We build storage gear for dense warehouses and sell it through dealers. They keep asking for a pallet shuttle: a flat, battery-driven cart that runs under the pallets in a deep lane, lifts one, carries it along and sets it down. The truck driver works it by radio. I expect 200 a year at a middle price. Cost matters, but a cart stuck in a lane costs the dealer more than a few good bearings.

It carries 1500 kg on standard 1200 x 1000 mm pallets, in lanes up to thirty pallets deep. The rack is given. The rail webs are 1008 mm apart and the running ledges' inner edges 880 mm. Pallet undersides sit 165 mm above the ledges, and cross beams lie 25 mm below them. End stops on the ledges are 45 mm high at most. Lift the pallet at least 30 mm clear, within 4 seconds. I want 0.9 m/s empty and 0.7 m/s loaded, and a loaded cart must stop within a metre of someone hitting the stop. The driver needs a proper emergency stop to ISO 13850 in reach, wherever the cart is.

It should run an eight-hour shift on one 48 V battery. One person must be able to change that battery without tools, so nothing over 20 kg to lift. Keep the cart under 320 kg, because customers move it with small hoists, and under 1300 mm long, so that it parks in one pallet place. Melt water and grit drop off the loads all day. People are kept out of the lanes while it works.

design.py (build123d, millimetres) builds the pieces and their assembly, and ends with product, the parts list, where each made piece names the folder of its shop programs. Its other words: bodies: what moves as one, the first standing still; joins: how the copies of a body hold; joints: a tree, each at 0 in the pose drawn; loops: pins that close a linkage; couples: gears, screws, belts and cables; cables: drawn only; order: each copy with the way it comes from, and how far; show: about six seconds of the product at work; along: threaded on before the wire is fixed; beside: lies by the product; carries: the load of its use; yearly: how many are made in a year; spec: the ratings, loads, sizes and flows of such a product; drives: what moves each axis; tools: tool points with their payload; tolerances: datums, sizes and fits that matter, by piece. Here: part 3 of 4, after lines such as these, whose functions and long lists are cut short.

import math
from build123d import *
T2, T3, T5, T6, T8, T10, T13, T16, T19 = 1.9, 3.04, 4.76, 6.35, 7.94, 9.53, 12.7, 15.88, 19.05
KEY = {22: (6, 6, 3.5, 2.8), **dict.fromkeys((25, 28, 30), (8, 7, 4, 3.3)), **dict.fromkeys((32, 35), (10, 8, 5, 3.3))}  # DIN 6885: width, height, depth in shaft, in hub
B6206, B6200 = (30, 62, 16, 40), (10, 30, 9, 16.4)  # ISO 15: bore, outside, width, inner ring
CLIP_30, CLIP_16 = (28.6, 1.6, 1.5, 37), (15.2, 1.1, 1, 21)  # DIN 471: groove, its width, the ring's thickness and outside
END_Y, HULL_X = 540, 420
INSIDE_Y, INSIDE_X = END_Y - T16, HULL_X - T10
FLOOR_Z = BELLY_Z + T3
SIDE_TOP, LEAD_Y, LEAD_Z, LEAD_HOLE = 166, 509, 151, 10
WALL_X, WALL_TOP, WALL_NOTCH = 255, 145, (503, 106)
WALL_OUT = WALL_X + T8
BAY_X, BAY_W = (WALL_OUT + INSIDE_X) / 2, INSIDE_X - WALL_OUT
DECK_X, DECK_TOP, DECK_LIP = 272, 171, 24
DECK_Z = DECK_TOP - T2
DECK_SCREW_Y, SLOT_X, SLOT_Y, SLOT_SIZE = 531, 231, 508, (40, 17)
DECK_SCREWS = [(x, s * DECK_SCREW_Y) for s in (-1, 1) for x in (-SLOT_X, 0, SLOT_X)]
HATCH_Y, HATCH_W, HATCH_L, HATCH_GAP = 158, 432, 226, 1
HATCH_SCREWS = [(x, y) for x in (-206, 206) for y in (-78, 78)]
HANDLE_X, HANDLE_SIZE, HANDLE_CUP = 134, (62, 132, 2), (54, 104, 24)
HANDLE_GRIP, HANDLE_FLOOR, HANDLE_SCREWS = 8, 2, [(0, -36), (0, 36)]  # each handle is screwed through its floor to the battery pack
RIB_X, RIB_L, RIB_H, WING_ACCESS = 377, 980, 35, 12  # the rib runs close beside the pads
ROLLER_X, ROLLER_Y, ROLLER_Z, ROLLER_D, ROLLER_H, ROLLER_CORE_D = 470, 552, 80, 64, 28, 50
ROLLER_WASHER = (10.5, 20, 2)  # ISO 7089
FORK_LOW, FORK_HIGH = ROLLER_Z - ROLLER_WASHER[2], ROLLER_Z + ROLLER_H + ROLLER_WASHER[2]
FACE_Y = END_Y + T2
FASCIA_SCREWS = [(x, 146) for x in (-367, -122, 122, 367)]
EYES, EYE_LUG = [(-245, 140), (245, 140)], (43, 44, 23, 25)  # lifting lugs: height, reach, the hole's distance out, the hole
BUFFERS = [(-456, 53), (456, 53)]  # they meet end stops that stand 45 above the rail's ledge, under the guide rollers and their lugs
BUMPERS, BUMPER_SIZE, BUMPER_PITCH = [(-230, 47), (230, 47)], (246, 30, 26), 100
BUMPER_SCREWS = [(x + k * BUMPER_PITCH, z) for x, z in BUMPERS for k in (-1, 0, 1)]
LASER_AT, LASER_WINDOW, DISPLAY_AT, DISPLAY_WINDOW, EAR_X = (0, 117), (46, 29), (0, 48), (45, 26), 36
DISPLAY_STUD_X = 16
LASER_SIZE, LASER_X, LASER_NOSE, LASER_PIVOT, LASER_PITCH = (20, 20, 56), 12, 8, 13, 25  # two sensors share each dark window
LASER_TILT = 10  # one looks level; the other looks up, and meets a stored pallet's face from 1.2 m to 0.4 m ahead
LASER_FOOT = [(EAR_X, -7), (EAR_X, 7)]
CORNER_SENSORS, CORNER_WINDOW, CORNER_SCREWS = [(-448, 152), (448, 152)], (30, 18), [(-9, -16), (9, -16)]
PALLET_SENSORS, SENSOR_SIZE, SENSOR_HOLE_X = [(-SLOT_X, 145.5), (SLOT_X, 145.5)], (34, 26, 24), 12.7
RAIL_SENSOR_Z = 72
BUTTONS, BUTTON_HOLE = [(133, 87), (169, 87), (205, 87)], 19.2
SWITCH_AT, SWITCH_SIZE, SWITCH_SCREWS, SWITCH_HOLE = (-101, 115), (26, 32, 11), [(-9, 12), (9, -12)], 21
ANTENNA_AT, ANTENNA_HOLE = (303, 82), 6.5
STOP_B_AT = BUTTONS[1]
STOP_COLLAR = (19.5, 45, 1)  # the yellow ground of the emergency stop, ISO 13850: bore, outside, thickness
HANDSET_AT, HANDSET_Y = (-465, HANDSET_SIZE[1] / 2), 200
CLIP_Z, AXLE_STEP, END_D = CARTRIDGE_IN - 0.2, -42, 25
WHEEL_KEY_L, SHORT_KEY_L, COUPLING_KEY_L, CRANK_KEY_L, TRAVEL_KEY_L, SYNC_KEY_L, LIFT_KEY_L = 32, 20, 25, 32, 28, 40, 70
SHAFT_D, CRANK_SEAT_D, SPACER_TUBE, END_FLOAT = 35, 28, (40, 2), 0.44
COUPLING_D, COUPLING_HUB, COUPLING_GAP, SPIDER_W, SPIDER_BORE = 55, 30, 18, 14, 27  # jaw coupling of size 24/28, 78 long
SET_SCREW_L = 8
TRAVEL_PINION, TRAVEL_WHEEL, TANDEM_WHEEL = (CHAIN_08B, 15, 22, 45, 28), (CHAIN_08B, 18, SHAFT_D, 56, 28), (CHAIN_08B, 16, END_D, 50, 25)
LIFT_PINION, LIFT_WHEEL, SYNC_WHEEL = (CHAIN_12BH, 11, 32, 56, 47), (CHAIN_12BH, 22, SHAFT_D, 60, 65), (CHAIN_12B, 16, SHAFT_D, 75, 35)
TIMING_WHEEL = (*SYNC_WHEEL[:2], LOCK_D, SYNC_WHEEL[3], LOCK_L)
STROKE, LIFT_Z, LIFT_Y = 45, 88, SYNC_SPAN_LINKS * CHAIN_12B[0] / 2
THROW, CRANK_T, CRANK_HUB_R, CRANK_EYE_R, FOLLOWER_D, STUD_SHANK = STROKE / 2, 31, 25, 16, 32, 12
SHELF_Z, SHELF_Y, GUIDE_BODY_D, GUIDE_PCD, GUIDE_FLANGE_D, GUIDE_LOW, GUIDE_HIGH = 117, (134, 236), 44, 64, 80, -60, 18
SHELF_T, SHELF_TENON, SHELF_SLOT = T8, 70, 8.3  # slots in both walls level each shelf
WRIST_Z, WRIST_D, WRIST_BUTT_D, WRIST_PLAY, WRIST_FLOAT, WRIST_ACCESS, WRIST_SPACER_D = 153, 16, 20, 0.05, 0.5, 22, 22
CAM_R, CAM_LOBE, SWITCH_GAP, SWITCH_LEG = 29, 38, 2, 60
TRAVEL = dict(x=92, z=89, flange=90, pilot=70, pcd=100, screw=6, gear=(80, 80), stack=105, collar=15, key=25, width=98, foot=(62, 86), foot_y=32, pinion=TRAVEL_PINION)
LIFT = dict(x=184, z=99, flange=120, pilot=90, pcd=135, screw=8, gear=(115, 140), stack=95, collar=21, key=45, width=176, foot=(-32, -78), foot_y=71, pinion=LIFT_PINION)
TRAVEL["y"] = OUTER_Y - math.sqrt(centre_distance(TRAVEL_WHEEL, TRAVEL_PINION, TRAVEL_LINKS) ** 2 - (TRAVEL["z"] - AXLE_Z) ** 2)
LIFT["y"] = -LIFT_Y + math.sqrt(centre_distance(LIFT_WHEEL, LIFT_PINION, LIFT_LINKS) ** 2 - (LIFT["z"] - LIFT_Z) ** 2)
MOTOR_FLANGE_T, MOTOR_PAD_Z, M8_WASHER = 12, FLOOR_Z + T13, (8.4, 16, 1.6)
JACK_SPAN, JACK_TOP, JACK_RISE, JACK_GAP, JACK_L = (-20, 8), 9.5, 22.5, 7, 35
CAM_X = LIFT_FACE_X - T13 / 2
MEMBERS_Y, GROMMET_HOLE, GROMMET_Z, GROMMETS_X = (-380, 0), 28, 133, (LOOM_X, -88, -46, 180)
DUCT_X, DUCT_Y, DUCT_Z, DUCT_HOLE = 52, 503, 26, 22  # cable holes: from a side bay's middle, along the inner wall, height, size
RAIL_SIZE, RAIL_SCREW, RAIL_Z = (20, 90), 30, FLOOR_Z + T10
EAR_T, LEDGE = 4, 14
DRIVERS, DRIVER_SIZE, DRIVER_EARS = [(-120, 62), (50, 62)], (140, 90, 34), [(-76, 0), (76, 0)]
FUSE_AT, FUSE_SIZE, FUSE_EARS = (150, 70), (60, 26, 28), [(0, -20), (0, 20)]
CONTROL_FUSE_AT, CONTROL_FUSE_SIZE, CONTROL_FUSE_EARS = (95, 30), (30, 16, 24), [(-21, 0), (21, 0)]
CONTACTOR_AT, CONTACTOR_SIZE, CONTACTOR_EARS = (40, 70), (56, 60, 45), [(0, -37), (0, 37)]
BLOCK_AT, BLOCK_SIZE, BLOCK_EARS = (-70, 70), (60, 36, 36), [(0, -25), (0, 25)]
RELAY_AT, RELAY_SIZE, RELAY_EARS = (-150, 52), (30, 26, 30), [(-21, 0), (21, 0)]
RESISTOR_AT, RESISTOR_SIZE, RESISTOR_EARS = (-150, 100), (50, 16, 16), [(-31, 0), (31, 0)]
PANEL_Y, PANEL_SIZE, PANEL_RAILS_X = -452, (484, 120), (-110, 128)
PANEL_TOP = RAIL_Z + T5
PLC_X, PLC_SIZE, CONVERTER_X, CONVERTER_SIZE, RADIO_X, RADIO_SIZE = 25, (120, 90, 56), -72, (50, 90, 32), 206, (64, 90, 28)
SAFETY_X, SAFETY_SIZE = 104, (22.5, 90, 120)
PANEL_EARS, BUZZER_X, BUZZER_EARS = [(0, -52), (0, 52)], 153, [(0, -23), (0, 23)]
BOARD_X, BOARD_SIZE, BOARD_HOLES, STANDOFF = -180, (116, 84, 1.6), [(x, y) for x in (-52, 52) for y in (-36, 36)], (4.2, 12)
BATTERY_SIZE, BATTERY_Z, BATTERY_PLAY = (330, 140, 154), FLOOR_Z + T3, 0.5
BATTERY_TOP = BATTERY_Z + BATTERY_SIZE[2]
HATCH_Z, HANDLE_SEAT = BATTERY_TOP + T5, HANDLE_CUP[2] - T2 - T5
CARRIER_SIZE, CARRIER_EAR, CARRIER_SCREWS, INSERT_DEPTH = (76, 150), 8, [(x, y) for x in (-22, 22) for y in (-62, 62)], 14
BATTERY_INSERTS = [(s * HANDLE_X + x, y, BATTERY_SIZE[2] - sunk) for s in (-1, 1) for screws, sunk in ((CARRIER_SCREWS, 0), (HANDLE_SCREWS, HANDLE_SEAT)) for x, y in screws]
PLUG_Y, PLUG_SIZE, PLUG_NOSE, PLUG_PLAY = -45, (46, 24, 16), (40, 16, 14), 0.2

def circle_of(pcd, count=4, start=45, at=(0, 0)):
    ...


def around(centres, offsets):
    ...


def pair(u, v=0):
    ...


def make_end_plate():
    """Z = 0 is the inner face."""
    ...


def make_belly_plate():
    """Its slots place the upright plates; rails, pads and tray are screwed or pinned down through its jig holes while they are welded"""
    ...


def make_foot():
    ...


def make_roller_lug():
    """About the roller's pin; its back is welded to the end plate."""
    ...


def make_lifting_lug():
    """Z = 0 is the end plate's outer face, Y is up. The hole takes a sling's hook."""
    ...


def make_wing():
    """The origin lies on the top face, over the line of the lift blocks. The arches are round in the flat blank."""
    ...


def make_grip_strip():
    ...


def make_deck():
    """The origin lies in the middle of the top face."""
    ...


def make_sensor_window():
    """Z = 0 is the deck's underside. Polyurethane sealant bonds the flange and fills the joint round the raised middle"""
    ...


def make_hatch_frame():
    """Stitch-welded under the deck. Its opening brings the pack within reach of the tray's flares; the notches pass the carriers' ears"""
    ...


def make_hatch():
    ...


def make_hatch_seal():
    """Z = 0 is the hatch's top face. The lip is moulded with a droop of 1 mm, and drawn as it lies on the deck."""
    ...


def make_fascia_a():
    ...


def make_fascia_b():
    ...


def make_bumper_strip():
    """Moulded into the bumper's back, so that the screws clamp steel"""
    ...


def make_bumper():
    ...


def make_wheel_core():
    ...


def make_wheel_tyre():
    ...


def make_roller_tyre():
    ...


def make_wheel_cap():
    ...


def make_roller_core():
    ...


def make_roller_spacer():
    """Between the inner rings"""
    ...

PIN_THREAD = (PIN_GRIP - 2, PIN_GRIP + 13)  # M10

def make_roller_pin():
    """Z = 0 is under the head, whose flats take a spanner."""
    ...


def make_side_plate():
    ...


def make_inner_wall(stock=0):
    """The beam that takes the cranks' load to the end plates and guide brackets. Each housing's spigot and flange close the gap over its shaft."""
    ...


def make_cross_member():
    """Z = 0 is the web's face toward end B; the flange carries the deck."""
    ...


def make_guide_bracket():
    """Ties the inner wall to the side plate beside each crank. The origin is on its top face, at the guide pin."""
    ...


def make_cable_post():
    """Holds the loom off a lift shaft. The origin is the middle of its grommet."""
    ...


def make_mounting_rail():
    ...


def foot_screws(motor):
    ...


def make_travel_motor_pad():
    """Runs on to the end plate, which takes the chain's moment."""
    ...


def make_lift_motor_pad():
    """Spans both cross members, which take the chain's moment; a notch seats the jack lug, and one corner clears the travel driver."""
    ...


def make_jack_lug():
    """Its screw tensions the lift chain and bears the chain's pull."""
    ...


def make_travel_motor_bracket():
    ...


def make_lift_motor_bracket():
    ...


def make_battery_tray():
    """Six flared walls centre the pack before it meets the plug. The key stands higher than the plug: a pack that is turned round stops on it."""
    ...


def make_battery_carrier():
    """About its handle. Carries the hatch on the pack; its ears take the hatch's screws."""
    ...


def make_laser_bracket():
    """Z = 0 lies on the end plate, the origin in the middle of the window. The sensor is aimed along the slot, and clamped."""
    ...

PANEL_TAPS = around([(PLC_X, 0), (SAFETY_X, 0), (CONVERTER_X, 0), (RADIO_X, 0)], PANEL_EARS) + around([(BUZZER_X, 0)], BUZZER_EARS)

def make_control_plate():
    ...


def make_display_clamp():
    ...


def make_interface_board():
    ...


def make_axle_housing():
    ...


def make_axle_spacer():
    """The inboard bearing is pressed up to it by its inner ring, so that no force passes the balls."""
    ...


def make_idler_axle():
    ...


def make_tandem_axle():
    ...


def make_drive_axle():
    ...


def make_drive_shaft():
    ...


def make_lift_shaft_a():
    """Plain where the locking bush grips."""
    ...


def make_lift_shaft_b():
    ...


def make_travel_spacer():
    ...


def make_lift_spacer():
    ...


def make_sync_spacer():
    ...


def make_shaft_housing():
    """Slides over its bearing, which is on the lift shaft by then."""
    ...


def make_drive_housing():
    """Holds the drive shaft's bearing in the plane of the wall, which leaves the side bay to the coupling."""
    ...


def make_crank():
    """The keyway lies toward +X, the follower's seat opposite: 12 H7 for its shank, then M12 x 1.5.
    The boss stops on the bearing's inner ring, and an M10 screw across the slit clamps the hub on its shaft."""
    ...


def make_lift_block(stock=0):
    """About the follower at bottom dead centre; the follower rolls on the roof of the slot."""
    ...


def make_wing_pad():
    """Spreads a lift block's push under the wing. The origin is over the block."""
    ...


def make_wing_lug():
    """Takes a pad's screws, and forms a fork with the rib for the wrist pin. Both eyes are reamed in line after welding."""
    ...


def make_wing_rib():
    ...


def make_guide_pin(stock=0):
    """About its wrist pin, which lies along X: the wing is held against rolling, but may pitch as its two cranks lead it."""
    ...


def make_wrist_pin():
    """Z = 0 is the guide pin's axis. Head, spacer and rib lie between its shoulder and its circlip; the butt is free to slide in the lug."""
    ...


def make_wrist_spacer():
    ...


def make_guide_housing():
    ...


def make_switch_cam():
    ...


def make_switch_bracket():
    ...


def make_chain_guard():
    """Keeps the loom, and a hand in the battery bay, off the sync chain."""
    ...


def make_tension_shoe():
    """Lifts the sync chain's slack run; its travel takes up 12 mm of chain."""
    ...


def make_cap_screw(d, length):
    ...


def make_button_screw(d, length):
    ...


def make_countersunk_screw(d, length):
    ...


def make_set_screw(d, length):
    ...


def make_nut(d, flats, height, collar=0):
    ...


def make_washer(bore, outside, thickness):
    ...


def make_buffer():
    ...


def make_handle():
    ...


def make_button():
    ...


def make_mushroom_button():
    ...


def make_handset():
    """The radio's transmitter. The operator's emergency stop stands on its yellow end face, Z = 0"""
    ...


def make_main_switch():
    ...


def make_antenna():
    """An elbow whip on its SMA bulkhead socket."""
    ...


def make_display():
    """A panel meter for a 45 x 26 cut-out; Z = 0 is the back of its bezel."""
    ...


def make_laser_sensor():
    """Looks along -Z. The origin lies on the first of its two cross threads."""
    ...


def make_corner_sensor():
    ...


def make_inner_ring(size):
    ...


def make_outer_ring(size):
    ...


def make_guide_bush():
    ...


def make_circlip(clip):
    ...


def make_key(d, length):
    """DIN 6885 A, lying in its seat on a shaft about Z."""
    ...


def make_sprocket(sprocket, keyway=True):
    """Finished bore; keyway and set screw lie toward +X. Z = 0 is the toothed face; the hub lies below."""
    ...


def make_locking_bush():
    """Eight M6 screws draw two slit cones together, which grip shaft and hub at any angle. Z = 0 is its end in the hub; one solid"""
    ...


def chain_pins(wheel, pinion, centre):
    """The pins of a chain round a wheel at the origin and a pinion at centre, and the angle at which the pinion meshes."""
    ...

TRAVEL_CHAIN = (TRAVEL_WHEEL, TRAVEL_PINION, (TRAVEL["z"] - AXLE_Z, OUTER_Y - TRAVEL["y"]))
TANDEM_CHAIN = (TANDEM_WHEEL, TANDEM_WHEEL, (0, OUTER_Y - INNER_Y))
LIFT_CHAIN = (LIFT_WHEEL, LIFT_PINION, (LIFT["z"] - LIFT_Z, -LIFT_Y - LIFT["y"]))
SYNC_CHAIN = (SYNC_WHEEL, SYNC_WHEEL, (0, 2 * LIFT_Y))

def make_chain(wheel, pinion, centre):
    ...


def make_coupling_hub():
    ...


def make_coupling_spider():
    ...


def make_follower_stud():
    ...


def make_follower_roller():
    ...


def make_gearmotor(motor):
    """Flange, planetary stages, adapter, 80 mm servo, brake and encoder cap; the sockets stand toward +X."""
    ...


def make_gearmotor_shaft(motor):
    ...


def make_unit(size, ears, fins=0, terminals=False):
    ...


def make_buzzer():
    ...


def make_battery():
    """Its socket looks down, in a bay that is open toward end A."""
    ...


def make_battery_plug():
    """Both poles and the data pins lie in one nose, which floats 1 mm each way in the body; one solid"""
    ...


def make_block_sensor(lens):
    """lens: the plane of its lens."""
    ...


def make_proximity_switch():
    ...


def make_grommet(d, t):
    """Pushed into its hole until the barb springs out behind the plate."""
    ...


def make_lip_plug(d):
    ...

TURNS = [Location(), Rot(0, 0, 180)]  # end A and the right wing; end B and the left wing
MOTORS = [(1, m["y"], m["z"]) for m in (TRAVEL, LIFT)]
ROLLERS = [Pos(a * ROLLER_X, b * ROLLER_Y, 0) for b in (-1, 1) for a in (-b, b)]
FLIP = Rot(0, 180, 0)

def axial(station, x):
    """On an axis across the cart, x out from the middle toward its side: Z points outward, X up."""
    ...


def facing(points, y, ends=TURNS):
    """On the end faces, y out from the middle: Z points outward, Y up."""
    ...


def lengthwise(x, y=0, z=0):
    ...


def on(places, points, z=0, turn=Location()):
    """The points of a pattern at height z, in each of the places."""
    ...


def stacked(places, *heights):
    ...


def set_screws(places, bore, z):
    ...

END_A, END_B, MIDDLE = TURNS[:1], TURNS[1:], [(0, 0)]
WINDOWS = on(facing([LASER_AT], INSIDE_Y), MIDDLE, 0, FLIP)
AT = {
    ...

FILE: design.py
    "Lift switch": [Pos(CAM_X, LIFT_Y, 0) * place for place in facing([(0, LIFT_Z)], CAM_LOBE + SWITCH_GAP)],
    "Lift switch nut": stacked([Pos(CAM_X, LIFT_Y, 0) * place for place in facing([(0, LIFT_Z)], SWITCH_LEG)], 0, -T3 - 6),
    "Roller core": stacked(ROLLERS, ROLLER_Z),
    "Roller tyre": stacked(ROLLERS, ROLLER_Z),
    "Roller bearing": stacked(ROLLERS, ROLLER_Z, ROLLER_Z + ROLLER_H - B6200[2]),
    "Roller spacer": stacked(ROLLERS, ROLLER_Z + B6200[2]),
    "Roller washer": stacked(ROLLERS, FORK_LOW, ROLLER_Z + ROLLER_H),
    "Roller pin": stacked(ROLLERS, FORK_LOW - T5),
    "Roller nut": stacked(ROLLERS, FORK_HIGH + T5),
    "Deck": [Pos(0, 0, DECK_TOP)],
    "Deck screw": on(END_A, DECK_SCREWS, DECK_TOP),
    "Sensor window": on(TURNS, pair(SLOT_X, -SLOT_Y), DECK_Z),
    "Hatch frame": [Pos(0, HATCH_Y, DECK_Z - T3)],
    "Hatch": [Pos(0, HATCH_Y, HATCH_Z)],
    "Hatch seal": [Pos(0, HATCH_Y, HATCH_Z + T2)],
    "Hatch screw": on([Pos(0, HATCH_Y)], HATCH_SCREWS, HATCH_Z + T2),
    "Handle": on([Pos(0, HATCH_Y)], pair(HANDLE_X), HATCH_Z + T2),
    "Handle screw": on([Pos(0, HATCH_Y)], around(pair(HANDLE_X), HANDLE_SCREWS), BATTERY_TOP - HANDLE_SEAT + HANDLE_FLOOR),
    "Fascia A": facing(MIDDLE, END_Y, END_A),
    "Fascia B": facing(MIDDLE, END_Y, END_B),
    "Fascia screw": facing(FASCIA_SCREWS, FACE_Y),
    "Bumper": facing(BUMPERS, FACE_Y),
    "Bumper strip": facing(BUMPERS, FACE_Y),
    "Bumper screw": facing(BUMPER_SCREWS, FACE_Y + T3),
    "Buffer": facing(BUFFERS, END_Y),
    "Lifting lug": facing(EYES, END_Y),
    "Stop button A": facing(BUTTONS[:1], FACE_Y + STOP_COLLAR[2], END_A),
    "Start button": facing(BUTTONS[1:2], FACE_Y, END_A),
    "Reset button": facing(BUTTONS[2:], FACE_Y, END_A),
    "Stop button B": facing([STOP_B_AT], FACE_Y + STOP_COLLAR[2], END_B),
    "Stop collar": facing(BUTTONS[:1], FACE_Y, END_A) + facing([STOP_B_AT], FACE_Y, END_B),
    "Handset": facing([HANDSET_AT], HANDSET_Y, END_A),
    "Handset stop button": facing([HANDSET_AT], HANDSET_Y, END_A),
    "Button nut": on(facing(BUTTONS, END_Y, END_A) + facing([STOP_B_AT], END_Y, END_B), MIDDLE, 0, FLIP),
    "Main switch": facing([SWITCH_AT], FACE_Y, END_A),
    "Main switch screw": facing(around([SWITCH_AT], SWITCH_SCREWS), FACE_Y + SWITCH_SIZE[2] - 4, END_A),
    "Main switch nut": on(facing([SWITCH_AT], END_Y, END_A), SWITCH_SCREWS, 0, FLIP),
    "Antenna": facing([ANTENNA_AT], FACE_Y, END_A),
    "Antenna nut": on(facing([ANTENNA_AT], END_Y, END_A), MIDDLE, 0, FLIP),
    "Laser bracket": [window * turn for window in WINDOWS for turn in TURNS],
    "Laser sensor": [window * Pos(s * LASER_X, 0, LASER_PIVOT) * Rot(tilt, 0, 0) for window in WINDOWS for s, tilt in ((1, 0), (-1, LASER_TILT))],
    "Display": facing([DISPLAY_AT], END_Y, END_A),
    "Display clamp": facing([DISPLAY_AT], INSIDE_Y - T3, END_A),
    "Display nut": on(facing([DISPLAY_AT], INSIDE_Y - T3, END_A), pair(DISPLAY_STUD_X), 0, FLIP),
    "Sensor hub": on(facing([DISPLAY_AT], INSIDE_Y, END_B), MIDDLE, 0, FLIP),
    "End unit screw": on(facing([DISPLAY_AT], INSIDE_Y, END_B), pair(EAR_X), -EAR_T, FLIP),
    "Corner sensor": facing(CORNER_SENSORS, INSIDE_Y),
    "Corner sensor screw": on(facing(CORNER_SENSORS, INSIDE_Y), CORNER_SCREWS, -EAR_T, FLIP),
    "Pallet sensor": on(facing(PALLET_SENSORS, INSIDE_Y), MIDDLE, 0, FLIP),
    "Rail sensor": [turn * lengthwise(HULL_X, 0, RAIL_SENSOR_Z) for turn in TURNS],
    "Battery": [Pos(0, HATCH_Y, BATTERY_Z)],
    "Battery plug": [Pos(0, HATCH_Y + PLUG_Y, RAIL_Z)],
    "Battery carrier": on([Pos(0, HATCH_Y) * turn for turn in TURNS], [(HANDLE_X, 0)], BATTERY_TOP),
    "Servo driver": facing(DRIVERS, T5, END_A),
    "Driver screw": facing(around(DRIVERS, DRIVER_EARS), T5 + EAR_T, END_A),
    "Fuse": on(facing([FUSE_AT], 0, END_A), MIDDLE, 0, FLIP),
    "Control fuse": on(facing([CONTROL_FUSE_AT], 0, END_A), MIDDLE, 0, FLIP),
    "Contactor": on(facing([CONTACTOR_AT], 0, END_A), MIDDLE, 0, FLIP),
    "Terminal block": on(facing([BLOCK_AT], 0, END_A), MIDDLE, 0, FLIP),
    "Precharge relay": on(facing([RELAY_AT], 0, END_A), MIDDLE, 0, FLIP),
    "Precharge resistor": on(facing([RESISTOR_AT], 0, END_A), MIDDLE, 0, FLIP),
    "Grommet": facing([(GROMMETS_X[0], GROMMET_Z)], -MEMBERS_Y[0], END_A) + facing([(x, GROMMET_Z) for x in GROMMETS_X], 0, END_A),

    "Bracket grommet": facing([(-BAY_X - DUCT_X, DUCT_Z), (-BAY_X + DUCT_X, DUCT_Z)], SHELF_Y[1] - SHELF_T, END_A) + facing(pair(BAY_X + DUCT_X, DUCT_Z), SHELF_Y[1] - SHELF_T, END_B),
    "Wall grommet": [lengthwise(x, DUCT_Y, DUCT_Z) for x in (WALL_X, -WALL_OUT)],
    "Lead grommet": on([turn * lengthwise(INSIDE_X) for turn in TURNS], pair(LEAD_Y, LEAD_Z)),
    "Control plate": [Pos(0, PANEL_Y, RAIL_Z)],
    "PLC": [Pos(PLC_X, PANEL_Y, PANEL_TOP)],
    "Safety relay": [Pos(SAFETY_X, PANEL_Y, PANEL_TOP)],
    "Converter": [Pos(CONVERTER_X, PANEL_Y, PANEL_TOP)],
    "Radio receiver": [Pos(RADIO_X, PANEL_Y, PANEL_TOP)],
    "Buzzer": [Pos(BUZZER_X, PANEL_Y, PANEL_TOP)],
    "Control screw": on([Pos(0, PANEL_Y, PANEL_TOP)], PANEL_TAPS, EAR_T),
    "Standoff": on([Pos(BOARD_X, PANEL_Y, RAIL_Z)], BOARD_HOLES),
    "Interface board": [Pos(BOARD_X, PANEL_Y, RAIL_Z + STANDOFF[1])],
}
AT["Grommet"] += AT["Cable post"]
AT["End unit screw"] += on(AT["Laser bracket"], LASER_FOOT, T2)
AT["Laser screw"] = [sensor * Pos(s * (LASER_SIZE[0] / 2 + T2), 0, z) * Rot(0, 90 * s, 0) for sensor, s in zip(AT["Laser sensor"], (1, -1, 1, -1)) for z in (0, LASER_PITCH)]
AT["Carrier screw"] = on(AT["Battery carrier"], CARRIER_SCREWS, T5)
AT["Board screw"] = on(AT["Interface board"], BOARD_HOLES, BOARD_SIZE[2])
AT["Rail screw"] = [place for rail, t in zip(AT["Mounting rail"], (T5, T5, EAR_T, T3, T2, T2)) for place in on([rail], [(0, -RAIL_SCREW), (0, RAIL_SCREW)], T10 + t)]
AT["Sensor screw"] = on(AT["Pallet sensor"] + AT["Rail sensor"], pair(SENSOR_HOLE_X), SENSOR_SIZE[2])
POWER_UNITS = {"Fuse": FUSE_EARS, "Control fuse": CONTROL_FUSE_EARS, "Contactor": CONTACTOR_EARS, "Terminal block": BLOCK_EARS,
               "Precharge relay": RELAY_EARS, "Precharge resistor": RESISTOR_EARS}
AT["Power screw"] = [place for name, ears in POWER_UNITS.items() for place in on(AT[name], ears, EAR_T)]
for bearing in ("Axle bearing", "Shaft bearing", "Roller bearing"):
    AT[f"{bearing} inner"] = AT[f"{bearing} outer"] = AT.pop(bearing)
for drive, motor, station, chain in zip(("Travel", "Lift"), (TRAVEL, LIFT), MOTORS, (TRAVEL_CHAIN, LIFT_CHAIN)):
    in_mesh = Rot(0, 0, chain_pins(*chain)[1])
    AT[f"{drive} motor pad"] = [Pos(motor["x"], motor["y"], FLOOR_Z)]
    AT[f"{drive} motor bracket"] = [Pos(motor["x"], motor["y"], MOTOR_PAD_Z)]
    AT[f"{drive} gearmotor"] = [axial(station, motor["x"])]
    AT[f"{drive} gearmotor shaft"] = [axial(station, motor["x"]) * in_mesh]
    AT[f"{drive} gearmotor screw"] = on(AT[f"{drive} gearmotor"], circle_of(motor["pcd"]), -MOTOR_FLANGE_T, FLIP)
    AT[f"{drive} pinion"] = [axial(station, motor["x"] + motor["collar"]) * in_mesh * Rot(180, 0, 0)]
AT["Bracket washer"] = on(AT["Travel motor bracket"], foot_screws(TRAVEL), T8) + on(AT["Lift motor bracket"], foot_screws(LIFT), T8)
JACK_TIP = facing([(LIFT["x"] + T8 / 2, MOTOR_PAD_Z + JACK_RISE)], LIFT["width"] / 2 - LIFT["y"], END_A)
AT["Jack lug"], AT["Jack nut"], AT["Jack screw"] = (stacked(JACK_TIP, z) for z in (JACK_GAP, JACK_GAP + T16, JACK_L))
AT["Bracket screw"] = stacked(AT["Bracket washer"], M8_WASHER[2])

SPROCKETS = {"Travel pinion": TRAVEL_PINION, "Travel sprocket": TRAVEL_WHEEL, "Tandem sprocket": TANDEM_WHEEL,
             "Lift pinion": LIFT_PINION, "Lift sprocket": LIFT_WHEEL, "Sync sprocket": SYNC_WHEEL}
HUBS = {**{name: (sprocket[2], 9 - sprocket[4]) for name, sprocket in SPROCKETS.items()},
        "Coupling hub": (END_D, COUPLING_HUB / 2), "Switch cam": (SHAFT_D, T13 / 2)}
AT["Set screw"] = [place for name, (bore, z) in HUBS.items() for place in set_screws(AT[name], bore, z)]


def placed(name, piece):
    return [place * piece for place in AT[name]]


if __name__ == "__main__":
    assembly = Compound(children=[
        *placed("Belly plate", make_belly_plate()),  # Belly plate
        *placed("End plate", make_end_plate()),  # End plate
        *placed("Side plate", make_side_plate()),  # Side plate
        *placed("Inner wall", make_inner_wall()),  # Inner wall
        *placed("Cross member", make_cross_member()),  # Cross member
        *placed("Guide bracket", make_guide_bracket()),  # Guide bracket
        *placed("Foot", make_foot()),  # Foot
        *placed("Roller lug", make_roller_lug()),  # Roller lug
        *placed("Mounting rail", make_mounting_rail()),  # Mounting rail
        *placed("Cable post", make_cable_post()),  # Cable post
        *placed("Travel motor pad", make_travel_motor_pad()),  # Travel motor pad
        *placed("Lift motor pad", make_lift_motor_pad()),  # Lift motor pad
        *placed("Battery tray", make_battery_tray()),  # Battery tray
        *placed("Axle housing", make_axle_housing()),  # Axle housing
        *placed("Axle housing screw", make_cap_screw(8, 20)),  # Axle housing screw
        *placed("Axle bearing inner", make_inner_ring(B6206)),  # Axle bearing inner
        *placed("Axle bearing outer", make_outer_ring(B6206)),  # Axle bearing outer
        *placed("Axle spacer", make_axle_spacer()),  # Axle spacer
        *placed("Idler axle", make_idler_axle()),  # Idler axle
        *placed("Tandem axle", make_tandem_axle()),  # Tandem axle
        *placed("Drive axle", make_drive_axle()),  # Drive axle
        *placed("Circlip", make_circlip(CLIP_30)),  # Circlip
        *placed("Wheel key", make_key(B6206[0], WHEEL_KEY_L)),  # Wheel key
        *placed("Wheel core", make_wheel_core()),  # Wheel core
        *placed("Wheel tyre", make_wheel_tyre()),  # Wheel tyre
        *placed("Wheel cap", make_wheel_cap()),  # Wheel cap
        *placed("Wheel cap screw", make_countersunk_screw(5, 16)),  # Wheel cap screw
        *placed("Tandem key", make_key(END_D, SHORT_KEY_L)),  # Tandem key
        *placed("Tandem sprocket", make_sprocket(TANDEM_WHEEL)),  # Tandem sprocket
        *placed("Tandem chain", make_chain(*TANDEM_CHAIN)),  # Tandem chain
        *placed("Coupling key", make_key(END_D, COUPLING_KEY_L)),  # Coupling key
        *placed("Coupling hub", make_coupling_hub()),  # Coupling hub
        *placed("Coupling spider", make_coupling_spider()),  # Coupling spider
        *placed("Drive shaft", make_drive_shaft()),  # Drive shaft
        *placed("Lift shaft A", make_lift_shaft_a()),  # Lift shaft A
        *placed("Lift shaft B", make_lift_shaft_b()),  # Lift shaft B
        *placed("Shaft housing", make_shaft_housing()),  # Shaft housing
        *placed("Drive housing", make_drive_housing()),  # Drive housing
        *placed("Shaft housing screw", make_cap_screw(8, 20)),  # Shaft housing screw
        *placed("Shaft bearing inner", make_inner_ring(B6206)),  # Shaft bearing inner
        *placed("Shaft bearing outer", make_outer_ring(B6206)),  # Shaft bearing outer
        *placed("Shaft end key", make_key(CRANK_SEAT_D, CRANK_KEY_L)),  # Shaft end key
        *placed("Sprocket key", make_key(SHAFT_D, LIFT_KEY_L)),  # Sprocket key
        *placed("Sync key", make_key(SHAFT_D, SYNC_KEY_L)),  # Sync key
        *placed("Travel key", make_key(SHAFT_D, TRAVEL_KEY_L)),  # Travel key
        *placed("Lift spacer", make_lift_spacer()),  # Lift spacer
        *placed("Sync spacer", make_sync_spacer()),  # Sync spacer
        *placed("Travel spacer", make_travel_spacer()),  # Travel spacer
        *placed("Travel motor bracket", make_travel_motor_bracket()),  # Travel motor bracket
        *placed("Travel gearmotor", make_gearmotor(TRAVEL)),  # Travel gearmotor
        *placed("Travel gearmotor shaft", make_gearmotor_shaft(TRAVEL)),  # Travel gearmotor shaft
        *placed("Travel gearmotor screw", make_cap_screw(6, 20)),  # Travel gearmotor screw
        *placed("Travel pinion", make_sprocket(TRAVEL_PINION)),  # Travel pinion
        *placed("Travel sprocket", make_sprocket(TRAVEL_WHEEL)),  # Travel sprocket
        *placed("Travel chain", make_chain(*TRAVEL_CHAIN)),  # Travel chain
        *placed("Lift motor bracket", make_lift_motor_bracket()),  # Lift motor bracket
        *placed("Lift gearmotor", make_gearmotor(LIFT)),  # Lift gearmotor
        *placed("Lift gearmotor shaft", make_gearmotor_shaft(LIFT)),  # Lift gearmotor shaft
        *placed("Lift gearmotor screw", make_cap_screw(8, 20)),  # Lift gearmotor screw
        *placed("Bracket washer", make_washer(*M8_WASHER)),  # Bracket washer
        *placed("Bracket screw", make_cap_screw(8, 20)),  # Bracket screw
        *placed("Jack lug", make_jack_lug()),  # Jack lug
        *placed("Jack screw", make_cap_screw(8, JACK_L)),  # Jack screw
        *placed("Jack nut", make_nut(8, 13, 6.8)),  # Jack nut
        *placed("Lift pinion", make_sprocket(LIFT_PINION)),  # Lift pinion
        *placed("Lift sprocket", make_sprocket(LIFT_WHEEL)),  # Lift sprocket
        *placed("Lift chain", make_chain(*LIFT_CHAIN)),  # Lift chain
        *placed("Timing sprocket", make_sprocket(TIMING_WHEEL, keyway=False)),  # Timing sprocket
        *placed("Locking bush", make_locking_bush()),  # Locking bush
        *placed("Sync sprocket", make_sprocket(SYNC_WHEEL)),  # Sync sprocket
        *placed("Sync chain", make_chain(*SYNC_CHAIN)),  # Sync chain
        *placed("Tension shoe", make_tension_shoe()),  # Tension shoe
        *placed("Shoe washer", make_washer(*M8_WASHER)),  # Shoe washer
        *placed("Shoe screw", make_cap_screw(8, 30)),  # Shoe screw
        *placed("Chain guard", make_chain_guard()),  # Chain guard
        *placed("Crank", make_crank()),  # Crank
        *placed("Crank screw", make_cap_screw(10, 45)),  # Crank screw
        *placed("Set screw", make_set_screw(6, SET_SCREW_L)),  # Set screw
        *placed("Follower stud", make_follower_stud()),  # Follower stud
        *placed("Follower roller", make_follower_roller()),  # Follower roller
        *placed("Lift block", make_lift_block()),  # Lift block
        *placed("Wing pad", make_wing_pad()),  # Wing pad
        *placed("Block screw", make_cap_screw(8, 20)),  # Block screw
        *placed("Guide pin", make_guide_pin()),  # Guide pin
        *placed("Wrist pin", make_wrist_pin()),  # Wrist pin
        *placed("Wrist spacer", make_wrist_spacer()),  # Wrist spacer
        *placed("Wrist circlip", make_circlip(CLIP_16)),  # Wrist circlip
        *placed("Wrist plug", make_lip_plug(WRIST_ACCESS)),  # Wrist plug
        *placed("Guide housing", make_guide_housing()),  # Guide housing
        *placed("Guide bush", make_guide_bush()),  # Guide bush
        *placed("Guide screw", make_cap_screw(8, 20)),  # Guide screw
        *placed("Wing", make_wing()),  # Wing
        *placed("Wing rib", make_wing_rib()),  # Wing rib
        *placed("Wing lug", make_wing_lug()),  # Wing lug
        *placed("Wing screw", make_cap_screw(6, 16)),  # Wing screw
        *placed("Lip plug", make_lip_plug(WING_ACCESS)),  # Lip plug
        *placed("Grip strip", make_grip_strip()),  # Grip strip
        *placed("Switch cam", make_switch_cam()),  # Switch cam
        *placed("Switch bracket", make_switch_bracket()),  # Switch bracket
        *placed("Lift switch", make_proximity_switch()),  # Lift switch
        *placed("Lift switch nut", make_nut(12, 18, 6)),  # Lift switch nut
        *placed("Roller core", make_roller_core()),  # Roller core
        *placed("Roller tyre", make_roller_tyre()),  # Roller tyre
        *placed("Roller bearing inner", make_inner_ring(B6200)),  # Roller bearing inner
        *placed("Roller bearing outer", make_outer_ring(B6200)),  # Roller bearing outer
        *placed("Roller spacer", make_roller_spacer()),  # Roller spacer
        *placed("Roller washer", make_washer(*ROLLER_WASHER)),  # Roller washer
        *placed("Roller pin", make_roller_pin()),  # Roller pin
        *placed("Roller nut", make_nut(10, 16, 8.4, 3)),  # Roller nut
        *placed("Deck", make_deck()),  # Deck
        *placed("Deck screw", make_button_screw(5, 10)),  # Deck screw
        *placed("Sensor window", make_sensor_window()),  # Sensor window
        *placed("Hatch frame", make_hatch_frame()),  # Hatch frame
        *placed("Hatch seal", make_hatch_seal()),  # Hatch seal
        *placed("Hatch", make_hatch()),  # Hatch
        *placed("Hatch screw", make_button_screw(5, 10)),  # Hatch screw
        *placed("Handle", make_handle()),  # Handle
        *placed("Handle screw", make_button_screw(5, 12)),  # Handle screw
        *placed("Fascia A", make_fascia_a()),  # Fascia A
        *placed("Fascia B", make_fascia_b()),  # Fascia B
        *placed("Fascia screw", make_button_screw(4, 10)),  # Fascia screw
        *placed("Bumper", make_bumper()),  # Bumper
        *placed("Bumper strip", make_bumper_strip()),  # Bumper strip
        *placed("Bumper screw", make_cap_screw(5, 12)),  # Bumper screw
        *placed("Buffer", make_buffer()),  # Buffer
        *placed("Lifting lug", make_lifting_lug()),  # Lifting lug
        *placed("Stop button A", make_mushroom_button()),  # Stop button A
        *placed("Start button", make_button()),  # Start button
        *placed("Reset button", make_button()),  # Reset button
        *placed("Stop button B", make_mushroom_button()),  # Stop button B
        *placed("Stop collar", make_washer(*STOP_COLLAR)),  # Stop collar
        *placed("Handset", make_handset()),  # Handset
        *placed("Handset stop button", make_mushroom_button()),  # Handset stop button
        *placed("Button nut", make_nut(19, 22, 3)),  # Button nut
        *placed("Main switch", make_main_switch()),  # Main switch
        *placed("Main switch screw", make_cap_screw(3, 12)),  # Main switch screw
        *placed("Main switch nut", make_nut(3, 5.5, 2.4)),  # Main switch nut
        *placed("Antenna", make_antenna()),  # Antenna
        *placed("Antenna nut", make_nut(6.35, 8, 2)),  # Antenna nut
        *placed("Laser sensor", make_laser_sensor()),  # Laser sensor
        *placed("Laser bracket", make_laser_bracket()),  # Laser bracket
        *placed("Laser screw", make_cap_screw(4, 8)),  # Laser screw
        *placed("Display", make_display()),  # Display
        *placed("Display clamp", make_display_clamp()),  # Display clamp
        *placed("Display nut", make_nut(4, 7, 3.2)),  # Display nut
        *placed("Sensor hub", make_unit((60, 60, 30), pair(EAR_X))),  # Sensor hub
        *placed("End unit screw", make_cap_screw(4, 8)),  # End unit screw
        *placed("Corner sensor", make_corner_sensor()),  # Corner sensor
        *placed("Corner sensor screw", make_cap_screw(3, 10)),  # Corner sensor screw
        *placed("Pallet sensor", make_block_sensor(Plane((0, SENSOR_SIZE[1] - 6, INSIDE_Y - SLOT_Y), x_dir=(1, 0, 0), z_dir=(0, 1, 0)))),  # Pallet sensor
        *placed("Rail sensor", make_block_sensor(Plane((0, 11, SENSOR_SIZE[2])))),  # Rail sensor
        *placed("Sensor screw", make_cap_screw(3, 30)),  # Sensor screw
        *placed("Battery", make_battery()),  # Battery
        *placed("Battery plug", make_battery_plug()),  # Battery plug
        *placed("Battery carrier", make_battery_carrier()),  # Battery carrier
        *placed("Carrier screw", make_countersunk_screw(5, 16)),  # Carrier screw
        *placed("Servo driver", make_unit(DRIVER_SIZE, DRIVER_EARS, fins=15)),  # Servo driver
        *placed("Driver screw", make_cap_screw(4, 8)),  # Driver screw
        *placed("Fuse", make_unit(FUSE_SIZE, FUSE_EARS)),  # Fuse
        *placed("Control fuse", make_unit(CONTROL_FUSE_SIZE, CONTROL_FUSE_EARS)),  # Control fuse
        *placed("Contactor", make_unit(CONTACTOR_SIZE, CONTACTOR_EARS)),  # Contactor
        *placed("Terminal block", make_unit(BLOCK_SIZE, BLOCK_EARS, fins=5)),  # Terminal block
        *placed("Precharge relay", make_unit(RELAY_SIZE, RELAY_EARS)),  # Precharge relay
        *placed("Precharge resistor", make_unit(RESISTOR_SIZE, RESISTOR_EARS)),  # Precharge resistor
        *placed("Power screw", make_cap_screw(4, 8)),  # Power screw
        *placed("Grommet", make_grommet(GROMMET_HOLE, T5)),  # Grommet
        *placed("Bracket grommet", make_grommet(DUCT_HOLE, SHELF_T)),  # Bracket grommet
        *placed("Wall grommet", make_grommet(DUCT_HOLE, T8)),  # Wall grommet
        *placed("Lead grommet", make_grommet(LEAD_HOLE, T10)),  # Lead grommet
        *placed("Control plate", make_control_plate()),  # Control plate
        *placed("Rail screw", make_cap_screw(5, 10)),  # Rail screw
        *placed("PLC", make_unit(PLC_SIZE, PANEL_EARS, terminals=True)),  # PLC
        *placed("Safety relay", make_unit(SAFETY_SIZE, PANEL_EARS, terminals=True)),  # Safety relay
        *placed("Converter", make_unit(CONVERTER_SIZE, PANEL_EARS, fins=3)),  # Converter
        *placed("Radio receiver", make_unit(RADIO_SIZE, PANEL_EARS)),  # Radio receiver
        *placed("Buzzer", make_buzzer()),  # Buzzer
        *placed("Control screw", make_cap_screw(4, 8)),  # Control screw
        *placed("Standoff", make_washer(3, *STANDOFF)),  # Standoff
        *placed("Interface board", make_interface_board()),  # Interface board
        *placed("Board screw", make_cap_screw(3, 10)),  # Board screw
    ])


# ---------------------------------------------------------------- Pieces

S235, DC01, C45, CRMO, ALUMINIUM = "mild steel S235", "steel DC01", "steel C45", "alloy steel 42CrMo4", "aluminium 6061-T6"
HULL_PAINT, COVER_PAINT, TREAD = "#2b2c30 paint", "#b3101b paint", "#cdb843 plastic"
BEARING_6206, FOLLOWER = "sealed ball bearing 6206-2RS C3, 30 x 62 x 16", "needle cam follower KR32-PP"
TRAVEL_GEARMOTOR = "servo gearmotor 48 V 600 W 3000 rpm, planetary gearbox 16:1, 28 N m at the output, shaft 22 in taper rollers for 4 kN radial, with encoder and 24 V brake"
LIFT_GEARMOTOR = "servo gearmotor 48 V 500 W 3000 rpm, planetary gearbox 150:1, 204 N m at the output, shaft 32 in taper rollers for 9 kN radial, with encoder and 24 V brake"
HANDSET = "safety radio handset 433 MHz, IEC 62745, with a reset key and a latching red mushroom emergency stop on yellow, ISO 13850, paired with the receiver"


def made(name, material, finish, **more):
    return name, {"folder": name.lower().replace(" ", "_"), "material": material, "finish": finish, **more}


def bought(name, what, **more):
    return name, {"bought": what, **more}


def male(d, pitch, start, end, at=(0, 0)):
    return {"male": True, "d": d, "pitch": pitch, "from": [*at, start], "to": [*at, end]}


def female(d, pitch, length):
    return {"male": False, "d": d, "pitch": pitch, "from": [0, 0, 0], "to": [0, 0, length]}


def hub_thread(name):
    (bore, z), outside = HUBS[name], SPROCKETS[name][3] if name in SPROCKETS else COUPLING_D
    return [{"male": False, "d": 6, "pitch": 1, "from": [outside / 2, 0, z], "to": [bore / 2 + KEY[bore][3], 0, z]}]


BUTTON_THREAD = [male(19, 1, 0, -18)]
PIECES = dict([
    made("Belly plate", S235, HULL_PAINT),
    made("End plate", S235, HULL_PAINT),
    made("Side plate", S235, HULL_PAINT),
    made("Inner wall", S235, HULL_PAINT),
    made("Cross member", S235, HULL_PAINT),
    made("Guide bracket", S235, HULL_PAINT),
    made("Foot", S235, HULL_PAINT),
    made("Roller lug", S235, HULL_PAINT),
    made("Mounting rail", S235, HULL_PAINT),
    made("Cable post", S235, HULL_PAINT),
    made("Travel motor pad", S235, HULL_PAINT),
    made("Lift motor pad", S235, HULL_PAINT),
    made("Battery tray", S235, HULL_PAINT),
    made("Axle housing", C45, "zinc steel"),
    bought("Axle housing screw", "ISO4762 M8x20"),
    bought("Axle bearing inner", BEARING_6206, finish="steel", material="steel", grams=65),
    bought("Axle bearing outer", BEARING_6206, finish="steel", material="steel", grams=135),
    made("Axle spacer", S235, "blackened steel"),
    made("Idler axle", CRMO, "blackened steel"),
    made("Tandem axle", CRMO, "blackened steel"),
    made("Drive axle", CRMO, "blackened steel"),
    bought("Circlip", "circlip DIN 471 30 x 1.5", finish="blackened steel", material="spring steel", grams=3, flexible=True),
    bought("Wheel key", "parallel key DIN 6885 A 8 x 7 x 32", finish="steel", material="steel", grams=13),
    made("Wheel core", ALUMINIUM, "aluminium"),
    made("Wheel tyre", "TPU", TREAD),
    made("Wheel cap", S235, "zinc steel"),
    bought("Wheel cap screw", "ISO10642 M5x16", finish="zinc steel"),
    bought("Tandem key", "parallel key DIN 6885 A 8 x 7 x 20", finish="steel", material="steel", grams=8),
    bought("Tandem sprocket", "sprocket 08B-1, 16 hardened teeth, bore 25 with keyway", finish="steel", material="steel", grams=320, threads=hub_thread("Tandem sprocket")),
    bought("Tandem chain", "roller chain 08B-1, 38 links", finish="blackened steel", material="steel", grams=335),
    bought("Coupling key", "parallel key DIN 6885 A 8 x 7 x 25", finish="steel", material="steel", grams=10),
    bought("Coupling hub", "jaw coupling hub, size 24/28, bore 25 with keyway", finish="aluminium", material="aluminium", grams=165, threads=hub_thread("Coupling hub")),
    bought("Coupling spider", "jaw coupling spider, size 24/28, 98 Shore A, 60 N m", finish="red plastic", material="TPU", grams=19),
    made("Drive shaft", CRMO, "blackened steel"),
    made("Lift shaft A", CRMO, "blackened steel"),
    made("Lift shaft B", CRMO, "blackened steel"),
    made("Shaft housing", C45, "zinc steel"),
    made("Drive housing", C45, "zinc steel"),
    bought("Shaft housing screw", "ISO4762 M8x20"),
    bought("Shaft bearing inner", BEARING_6206, finish="steel", material="steel", grams=65),
    bought("Shaft bearing outer", BEARING_6206, finish="steel", material="steel", grams=135),
    bought("Shaft end key", "parallel key DIN 6885 A 8 x 7 x 32", finish="steel", material="steel", grams=13),
    bought("Sprocket key", "parallel key DIN 6885 A 10 x 8 x 70", finish="steel", material="steel", grams=43),
    bought("Sync key", "parallel key DIN 6885 A 10 x 8 x 40", finish="steel", material="steel", grams=24),
    bought("Travel key", "parallel key DIN 6885 A 10 x 8 x 28", finish="steel", material="steel", grams=16),
    made("Lift spacer", S235, "blackened steel"),
    made("Sync spacer", S235, "blackened steel"),
    made("Travel spacer", S235, "blackened steel"),
    made("Travel motor bracket", S235, "zinc steel"),
    bought("Travel gearmotor", TRAVEL_GEARMOTOR, finish="dark grey paint", material="steel", grams=5700),
    bought("Travel gearmotor shaft", TRAVEL_GEARMOTOR, finish="steel", material="steel", grams=370),
    bought("Travel gearmotor screw", "ISO4762 M6x20"),
    bought("Travel pinion", "sprocket 08B-1, 15 hardened teeth, bore 22 with keyway", finish="steel", material="steel", grams=305, threads=hub_thread("Travel pinion")),
    bought("Travel sprocket", "sprocket 08B-1, 18 hardened teeth, bore 35 with keyway", finish="steel", material="steel", grams=410, threads=hub_thread("Travel sprocket")),
    bought("Travel chain", "roller chain 08B-1, 30 links", finish="blackened steel", material="steel", grams=265),
    made("Lift motor bracket", S235, "zinc steel"),
    bought("Lift gearmotor", LIFT_GEARMOTOR, finish="dark grey paint", material="steel", grams=11500),
    bought("Lift gearmotor shaft", LIFT_GEARMOTOR, finish="steel", material="steel", grams=860),
    bought("Lift gearmotor screw", "ISO4762 M8x20"),
    bought("Bracket washer", "ISO7089 M8"),
    bought("Bracket screw", "ISO4762 M8x20"),
    made("Jack lug", S235, HULL_PAINT),
    bought("Jack screw", "ISO4762 M8x35"),
    bought("Jack nut", "ISO4032 M8"),
    bought("Lift pinion", "sprocket 12B-1, 11 hardened teeth, hub 47 long, bore 32 with keyway", finish="steel", material="steel", grams=590, threads=hub_thread("Lift pinion")),
    bought("Lift sprocket", "sprocket 12B-1, 22 hardened teeth, hub 65 long, bore 35 with keyway", finish="steel", material="steel", grams=1810, threads=hub_thread("Lift sprocket")),
    bought("Lift chain", "heavy roller chain 12BH-1, 40 kN, 32 links", finish="blackened steel", material="steel", grams=880),
    bought("Timing sprocket", "sprocket 12B-1, 16 hardened teeth, hub 32 long, plain bore 47 H8", finish="steel", material="steel", grams=840),
    bought("Locking bush", "keyless shaft clamp (self-centring cone locking bush) 35 x 47, 790 N m, with its eight M6 screws", finish="blackened steel", material="steel", grams=950),
    bought("Sync sprocket", "sprocket 12B-1, 16 hardened teeth, bore 35 with keyway", finish="steel", material="steel", grams=1120, threads=hub_thread("Sync sprocket")),
    bought("Sync chain", "roller chain 12B-1, 78 links", finish="blackened steel", material="steel", grams=1710),
    made("Tension shoe", "acetal (POM)", "white plastic"),
    bought("Shoe washer", "ISO7089 M8"),
    bought("Shoe screw", "ISO4762 M8x30"),
    made("Chain guard", DC01, "zinc steel"),
    made("Crank", CRMO, "blackened steel"),
    bought("Crank screw", "ISO4762 M10x45"),
    bought("Set screw", "ISO4026 M6x8"),
    bought("Follower stud", FOLLOWER, finish="steel", material="steel", grams=62, threads=[male(12, 1.5, -STUD_SHANK, -25)]),
    bought("Follower roller", FOLLOWER, finish="steel", material="steel", grams=42),
    made("Lift block", "wear steel 450 HB", "blackened steel"),
    made("Wing pad", S235, "zinc steel"),
    bought("Block screw", "ISO4762 M8x20"),
    made("Guide pin", CRMO, "steel"),
    made("Wrist pin", CRMO, "blackened steel"),
    made("Wrist spacer", S235, "blackened steel"),
    bought("Wrist circlip", "circlip DIN 471 16 x 1", finish="blackened steel", material="spring steel", grams=1, flexible=True),
    bought("Wrist plug", "rubber blanking plug for a 22 mm hole", finish="black rubber", material="rubber", grams=2),
    made("Guide housing", C45, "zinc steel"),
    bought("Guide bush", "dry-running flanged bush ISO 3547, 30 x 34 x 16, PTFE lining on a steel back", finish="steel", material="PTFE-lined steel", grams=31),
    bought("Guide screw", "ISO4762 M8x20"),
    made("Wing", S235, COVER_PAINT),
    made("Wing rib", S235, COVER_PAINT),
    made("Wing lug", S235, COVER_PAINT),
    bought("Wing screw", "ISO4762 M6x16"),
    bought("Lip plug", "rubber blanking plug for a 12 mm hole", finish="black rubber", material="rubber", grams=0.8),
    made("Grip strip", "rubber NBR", "#3c3d42 rubber"),
    made("Switch cam", S235, "zinc steel"),
    made("Switch bracket", S235, "zinc steel"),
    bought("Lift switch", "inductive proximity sensor M12 x 1, 4 mm, 24 V PNP", finish="chrome", material="brass", grams=25, threads=[male(12, 1, 0, 40)]),
    bought("Lift switch nut", "ISO4035 M12x1"),
    made("Roller core", ALUMINIUM, "aluminium"),
    made("Roller tyre", "TPU", TREAD),
    bought("Roller bearing inner", "BEARING 6200"),
    bought("Roller bearing outer", "BEARING 6200"),
    made("Roller spacer", C45, "blackened steel"),
    bought("Roller washer", "ISO7089 M10"),
    made("Roller pin", CRMO, "zinc steel", threads=[male(10, 1.5, *PIN_THREAD)]),
    bought("Roller nut", "ISO7040 M10", finish="zinc steel"),
    made("Deck", DC01, COVER_PAINT),
    bought("Deck screw", "ISO7380 M5x10", finish="stainless steel"),
    made("Sensor window", "acrylic", "clear"),
    made("Hatch frame", S235, COVER_PAINT),
    made("Hatch", DC01, COVER_PAINT),
    made("Hatch seal", "rubber NBR", "#3c3d42 rubber"),
    bought("Hatch screw", "ISO7380 M5x10", finish="stainless steel"),
    bought("Handle", "recessed pull 132 x 62, with two fixing holes in its floor", finish="#8d9096 paint", material="aluminium", grams=95),
    bought("Handle screw", "ISO7380 M5x12", finish="stainless steel"),
    made("Fascia A", DC01, COVER_PAINT),
    made("Fascia B", DC01, COVER_PAINT),
    bought("Fascia screw", "ISO7380 M4x10", finish="stainless steel"),
    made("Bumper", "rubber NR", "#45464a rubber"),
    made("Bumper strip", S235, "steel"),
    bought("Bumper screw", "ISO4762 M5x12", finish="blackened steel"),
    bought("Buffer", "parabolic rubber buffer 35 x 46 on a steel M8 stud", finish="#38393d rubber", material="rubber", grams=45, threads=[male(8, 1.25, 0, -14)]),
    made("Lifting lug", S235, HULL_PAINT),
    bought("Stop button A", "emergency stop button 19 mm, 2 NC, 24 V 5 A", finish="red plastic", material="PA6", grams=35, threads=BUTTON_THREAD),
    bought("Start button", "push button 19 mm with lamp, NO, 24 V 5 A", finish="stainless steel", material="stainless steel", grams=30, threads=BUTTON_THREAD),
    bought("Reset button", "push button 19 mm, NO, 24 V 5 A", finish="stainless steel", material="stainless steel", grams=30, threads=BUTTON_THREAD),
    bought("Stop button B", "emergency stop button 19 mm, 2 NC, 24 V 5 A", finish="red plastic", material="PA6", grams=35, threads=BUTTON_THREAD),
    bought("Stop collar", "yellow legend ring 45 mm for a 19 mm mushroom head, ISO 13850", finish="yellow plastic", material="PC", grams=1.5),
    bought("Handset", HANDSET, finish="yellow plastic", material="PA6", grams=265),
    bought("Handset stop button", HANDSET, finish="red plastic", material="PA6", grams=35),
    bought("Button nut", "panel nut M19 x 1", finish="chrome", material="brass", grams=4, threads=[female(19, 1, 3)]),
    bought("Main switch", "flanged rocker switch with 5 A breaker, 60 V DC", finish="light grey plastic", material="PA6", grams=22),
    bought("Main switch screw", "ISO4762 M3x12"),
    bought("Main switch nut", "ISO4032 M3"),
    bought("Antenna", "elbow antenna 433 MHz on an SMA bulkhead socket", finish="#8d9096 plastic", material="ABS", grams=20, threads=[male(6.35, 0.7, 0, -14)]),
    bought("Antenna nut", "SMA nut 1/4-36", finish="brass", material="brass", grams=0.4, threads=[female(6.35, 0.7, 2)]),

    bought("Laser sensor", "laser distance sensor 3 m, 24 V 2 W, in a die-cast case", finish="black paint", material="zinc", grams=70,
           threads=[{"male": False, "d": 4, "pitch": 0.7, "from": [-LASER_SIZE[0] / 2, 0, z], "to": [LASER_SIZE[0] / 2, 0, z]} for z in (0, LASER_PITCH)]),
    made("Laser bracket", DC01, "zinc steel"),
    bought("Laser screw", "ISO4762 M4x8"),
    bought("Display", "battery and status display, 24 V 0.5 W", finish="#cfd0d6 plastic", material="ABS", grams=30, threads=[male(4, 0.7, -T16, -T16 - 8, stud) for stud in pair(DISPLAY_STUD_X)]),
    made("Display clamp", S235, "zinc steel"),
    bought("Display nut", "ISO4032 M4"),
    bought("Sensor hub", "sensor junction box, 10 M8 sockets, 24 V", finish="yellow plastic", material="PA6", grams=140),
    bought("End unit screw", "ISO4762 M4x8"),
    bought("Corner sensor", "photoelectric sensor 1 m, 24 V PNP", finish="#b3300f plastic", material="ABS", grams=25),
    bought("Corner sensor screw", "ISO4762 M3x10"),
    bought("Pallet sensor", "photoelectric sensor 300 mm with background suppression, top view, 24 V PNP", finish="black plastic", material="ABS", grams=30),
    bought("Rail sensor", "photoelectric sensor 100 mm, side view, 24 V PNP", finish="black plastic", material="ABS", grams=30),
    bought("Sensor screw", "ISO4762 M3x30"),
    bought("Battery", "LiFePO4 battery pack 48 V 30 Ah with BMS protection, thermistor, CAN and a blind-mate socket", finish="#28508c paint", material="steel", grams=15000,
           threads=[{"male": False, "d": 5, "pitch": 0.8, "from": [x, y, z], "to": [x, y, z - INSERT_DEPTH]} for x, y, z in BATTERY_INSERTS]),
    bought("Battery plug", "polarised floating blind-mate battery plug, two poles 60 V 75 A and four data pins", finish="grey plastic", material="PC", grams=60),
    made("Battery carrier", S235, "zinc steel"),
    bought("Carrier screw", "ISO10642 M5x16", finish="zinc steel"),
    bought("Servo driver", "servo driver 48 V, 20 A, 50 A peak, CANopen, two STO inputs", finish="aluminium", material="aluminium", grams=600),
    bought("Driver screw", "ISO4762 M4x8"),
    bought("Fuse", "fuse 50 A 58 V in a covered holder", finish="black plastic", material="PA6", grams=55),
    bought("Control fuse", "fuse 7.5 A 58 V in a covered holder", finish="black plastic", material="PA6", grams=16),
    bought("Contactor", "DC contactor 48 V 100 A, coil 24 V 5 W, with a mirror contact", finish="dark grey plastic", material="PA6", grams=380),
    bought("Terminal block", "three-pole distribution terminal block 100 A", finish="grey plastic", material="PA6", grams=120),
    bought("Precharge relay", "relay 60 V DC 5 A, coil 24 V 1.6 W, with fixing ears", finish="black plastic", material="PA6", grams=40),
    bought("Precharge resistor", "aluminium-housed precharge resistor 22 ohm, rated 50 W", finish="aluminium", material="aluminium", grams=35),
    bought("Power screw", "ISO4762 M4x8"),
    bought("Grommet", "rubber grommet for a 28 mm hole", finish="black rubber", material="rubber", grams=4),
    bought("Bracket grommet", "rubber grommet for a 22 mm hole in 8 mm plate", finish="black rubber", material="rubber", grams=3),
    bought("Wall grommet", "rubber grommet for a 22 mm hole in 8 mm plate", finish="black rubber", material="rubber", grams=3),
    bought("Lead grommet", "rubber grommet for a 10 mm hole", finish="black rubber", material="rubber", grams=1.5),
    made("Control plate", S235, "zinc steel"),
    bought("Rail screw", "ISO4762 M5x10"),
    bought("PLC", "compact PLC controller 24 V 8 W, 24 inputs, 8 outputs, CAN", finish="light grey plastic", material="ABS", grams=420),
    bought("Safety relay", "two-channel safety relay 24 V 2.5 W, ISO 13849 PL e, with cross-fault detection, monitored reset and feedback loop, 3 NO 6 A and 1 NC, with fixing ears",
           finish="yellow plastic", material="PA6", grams=210),
    bought("Converter", "DC-DC converter 48 V to 24 V, 5 A", finish="aluminium", material="aluminium", grams=260),
    bought("Radio receiver", "two-way safety radio receiver 433 MHz, 24 V 2 W, IEC 62745, ISO 13849 PL d, with two force-guided stop contacts, a reset contact and a time-out of 0.5 s",
           finish="black plastic", material="ABS", grams=140),
    bought("Buzzer", "buzzer 24 V 20 mA", finish="black plastic", material="ABS", grams=15),
    bought("Control screw", "ISO4762 M4x8"),
    bought("Standoff", "STANDOFF M3x12"),
    made("Interface board", "FR4", "green plastic"),
    bought("Board screw", "ISO4762 M3x10"),
])


def every(*names):
    return [f"{name}-{k + 1}" for name in names for k in range(len(AT[name]))]


def share(k, count, *names):
    """The copies of these pieces that belong to the k-th of count equal stations."""
    return [copy for name in names for copy in every(name)[k * len(AT[name]) // count:(k + 1) * len(AT[name]) // count]]


SET_SCREW = dict(zip(every(*HUBS), every("Set screw")))


def with_set_screws(copies):
    return copies + [SET_SCREW[copy] for copy in copies if copy in SET_SCREW]


# ---------------------------------------------------------------- Bodies and joints

AXLES = every("Idler axle", "Tandem axle", "Drive axle")


def wheel_parts(k):
    driven = share(k - 4, 4, "Tandem key", "Tandem sprocket") if k >= 4 else []
    return [AXLES[k], *share(k, 8, "Axle bearing inner", "Axle spacer", "Circlip", "Wheel key", "Wheel core", "Wheel tyre", "Wheel cap", "Wheel cap screw"), *driven]


def crankshaft_parts(k):
    return share(k, 3, "Shaft bearing inner") + share(k, 2, "Crank", "Crank screw", "Follower stud", "Follower roller", "Sprocket key", "Shaft end key", "Lift spacer", "Sync spacer")


def wing_parts(k):
    ends = [copy for c in (k, k + 2) for copy in share(c, 4, "Lift block", "Wing pad", "Block screw", "Guide pin", "Wrist pin", "Wrist spacer", "Wrist circlip", "Wrist plug")]
    return share(k, 2, "Wing", "Wing rib", "Wing lug", "Wing screw", "Lip plug", "Grip strip") + ends


IDLERS, TANDEMS, WINGS = [f"idler wheel {k + 1}" for k in range(4)], ["right tandem wheel", "left tandem wheel"], ["right wing", "left wing"]
BODIES = {
    "hull": ["Belly plate-1"],
    "drive wheels": wheel_parts(6) + wheel_parts(7) + every("Drive shaft", "Travel sprocket", "Coupling hub", "Coupling spider", "Coupling key")
    + share(2, 3, "Shaft bearing inner") + every("Travel key", "Travel spacer"),
    **{name: wheel_parts(k) for k, name in enumerate(IDLERS + TANDEMS)},
    "travel pinion": every("Travel gearmotor shaft", "Travel pinion"),
    "crankshaft A": every("Lift shaft A", "Lift sprocket", "Timing sprocket", "Locking bush") + crankshaft_parts(0),
    "crankshaft B": every("Lift shaft B", "Switch cam", "Sync sprocket", "Sync key") + crankshaft_parts(1),
    "lift pinion": every("Lift gearmotor shaft", "Lift pinion"),
    **{name: wing_parts(k) for k, name in enumerate(WINGS)},
    **{f"guide roller {k + 1}": share(k, 4, "Roller core", "Roller tyre", "Roller bearing outer") for k in range(4)},
}


def cross_hinge(name, body, station, x, **more):
    return {"name": name, "type": "hinge", "on": "hull", "moves": body, "at": list(axial(station, x).position), "axis": [1, 0, 0], **more}
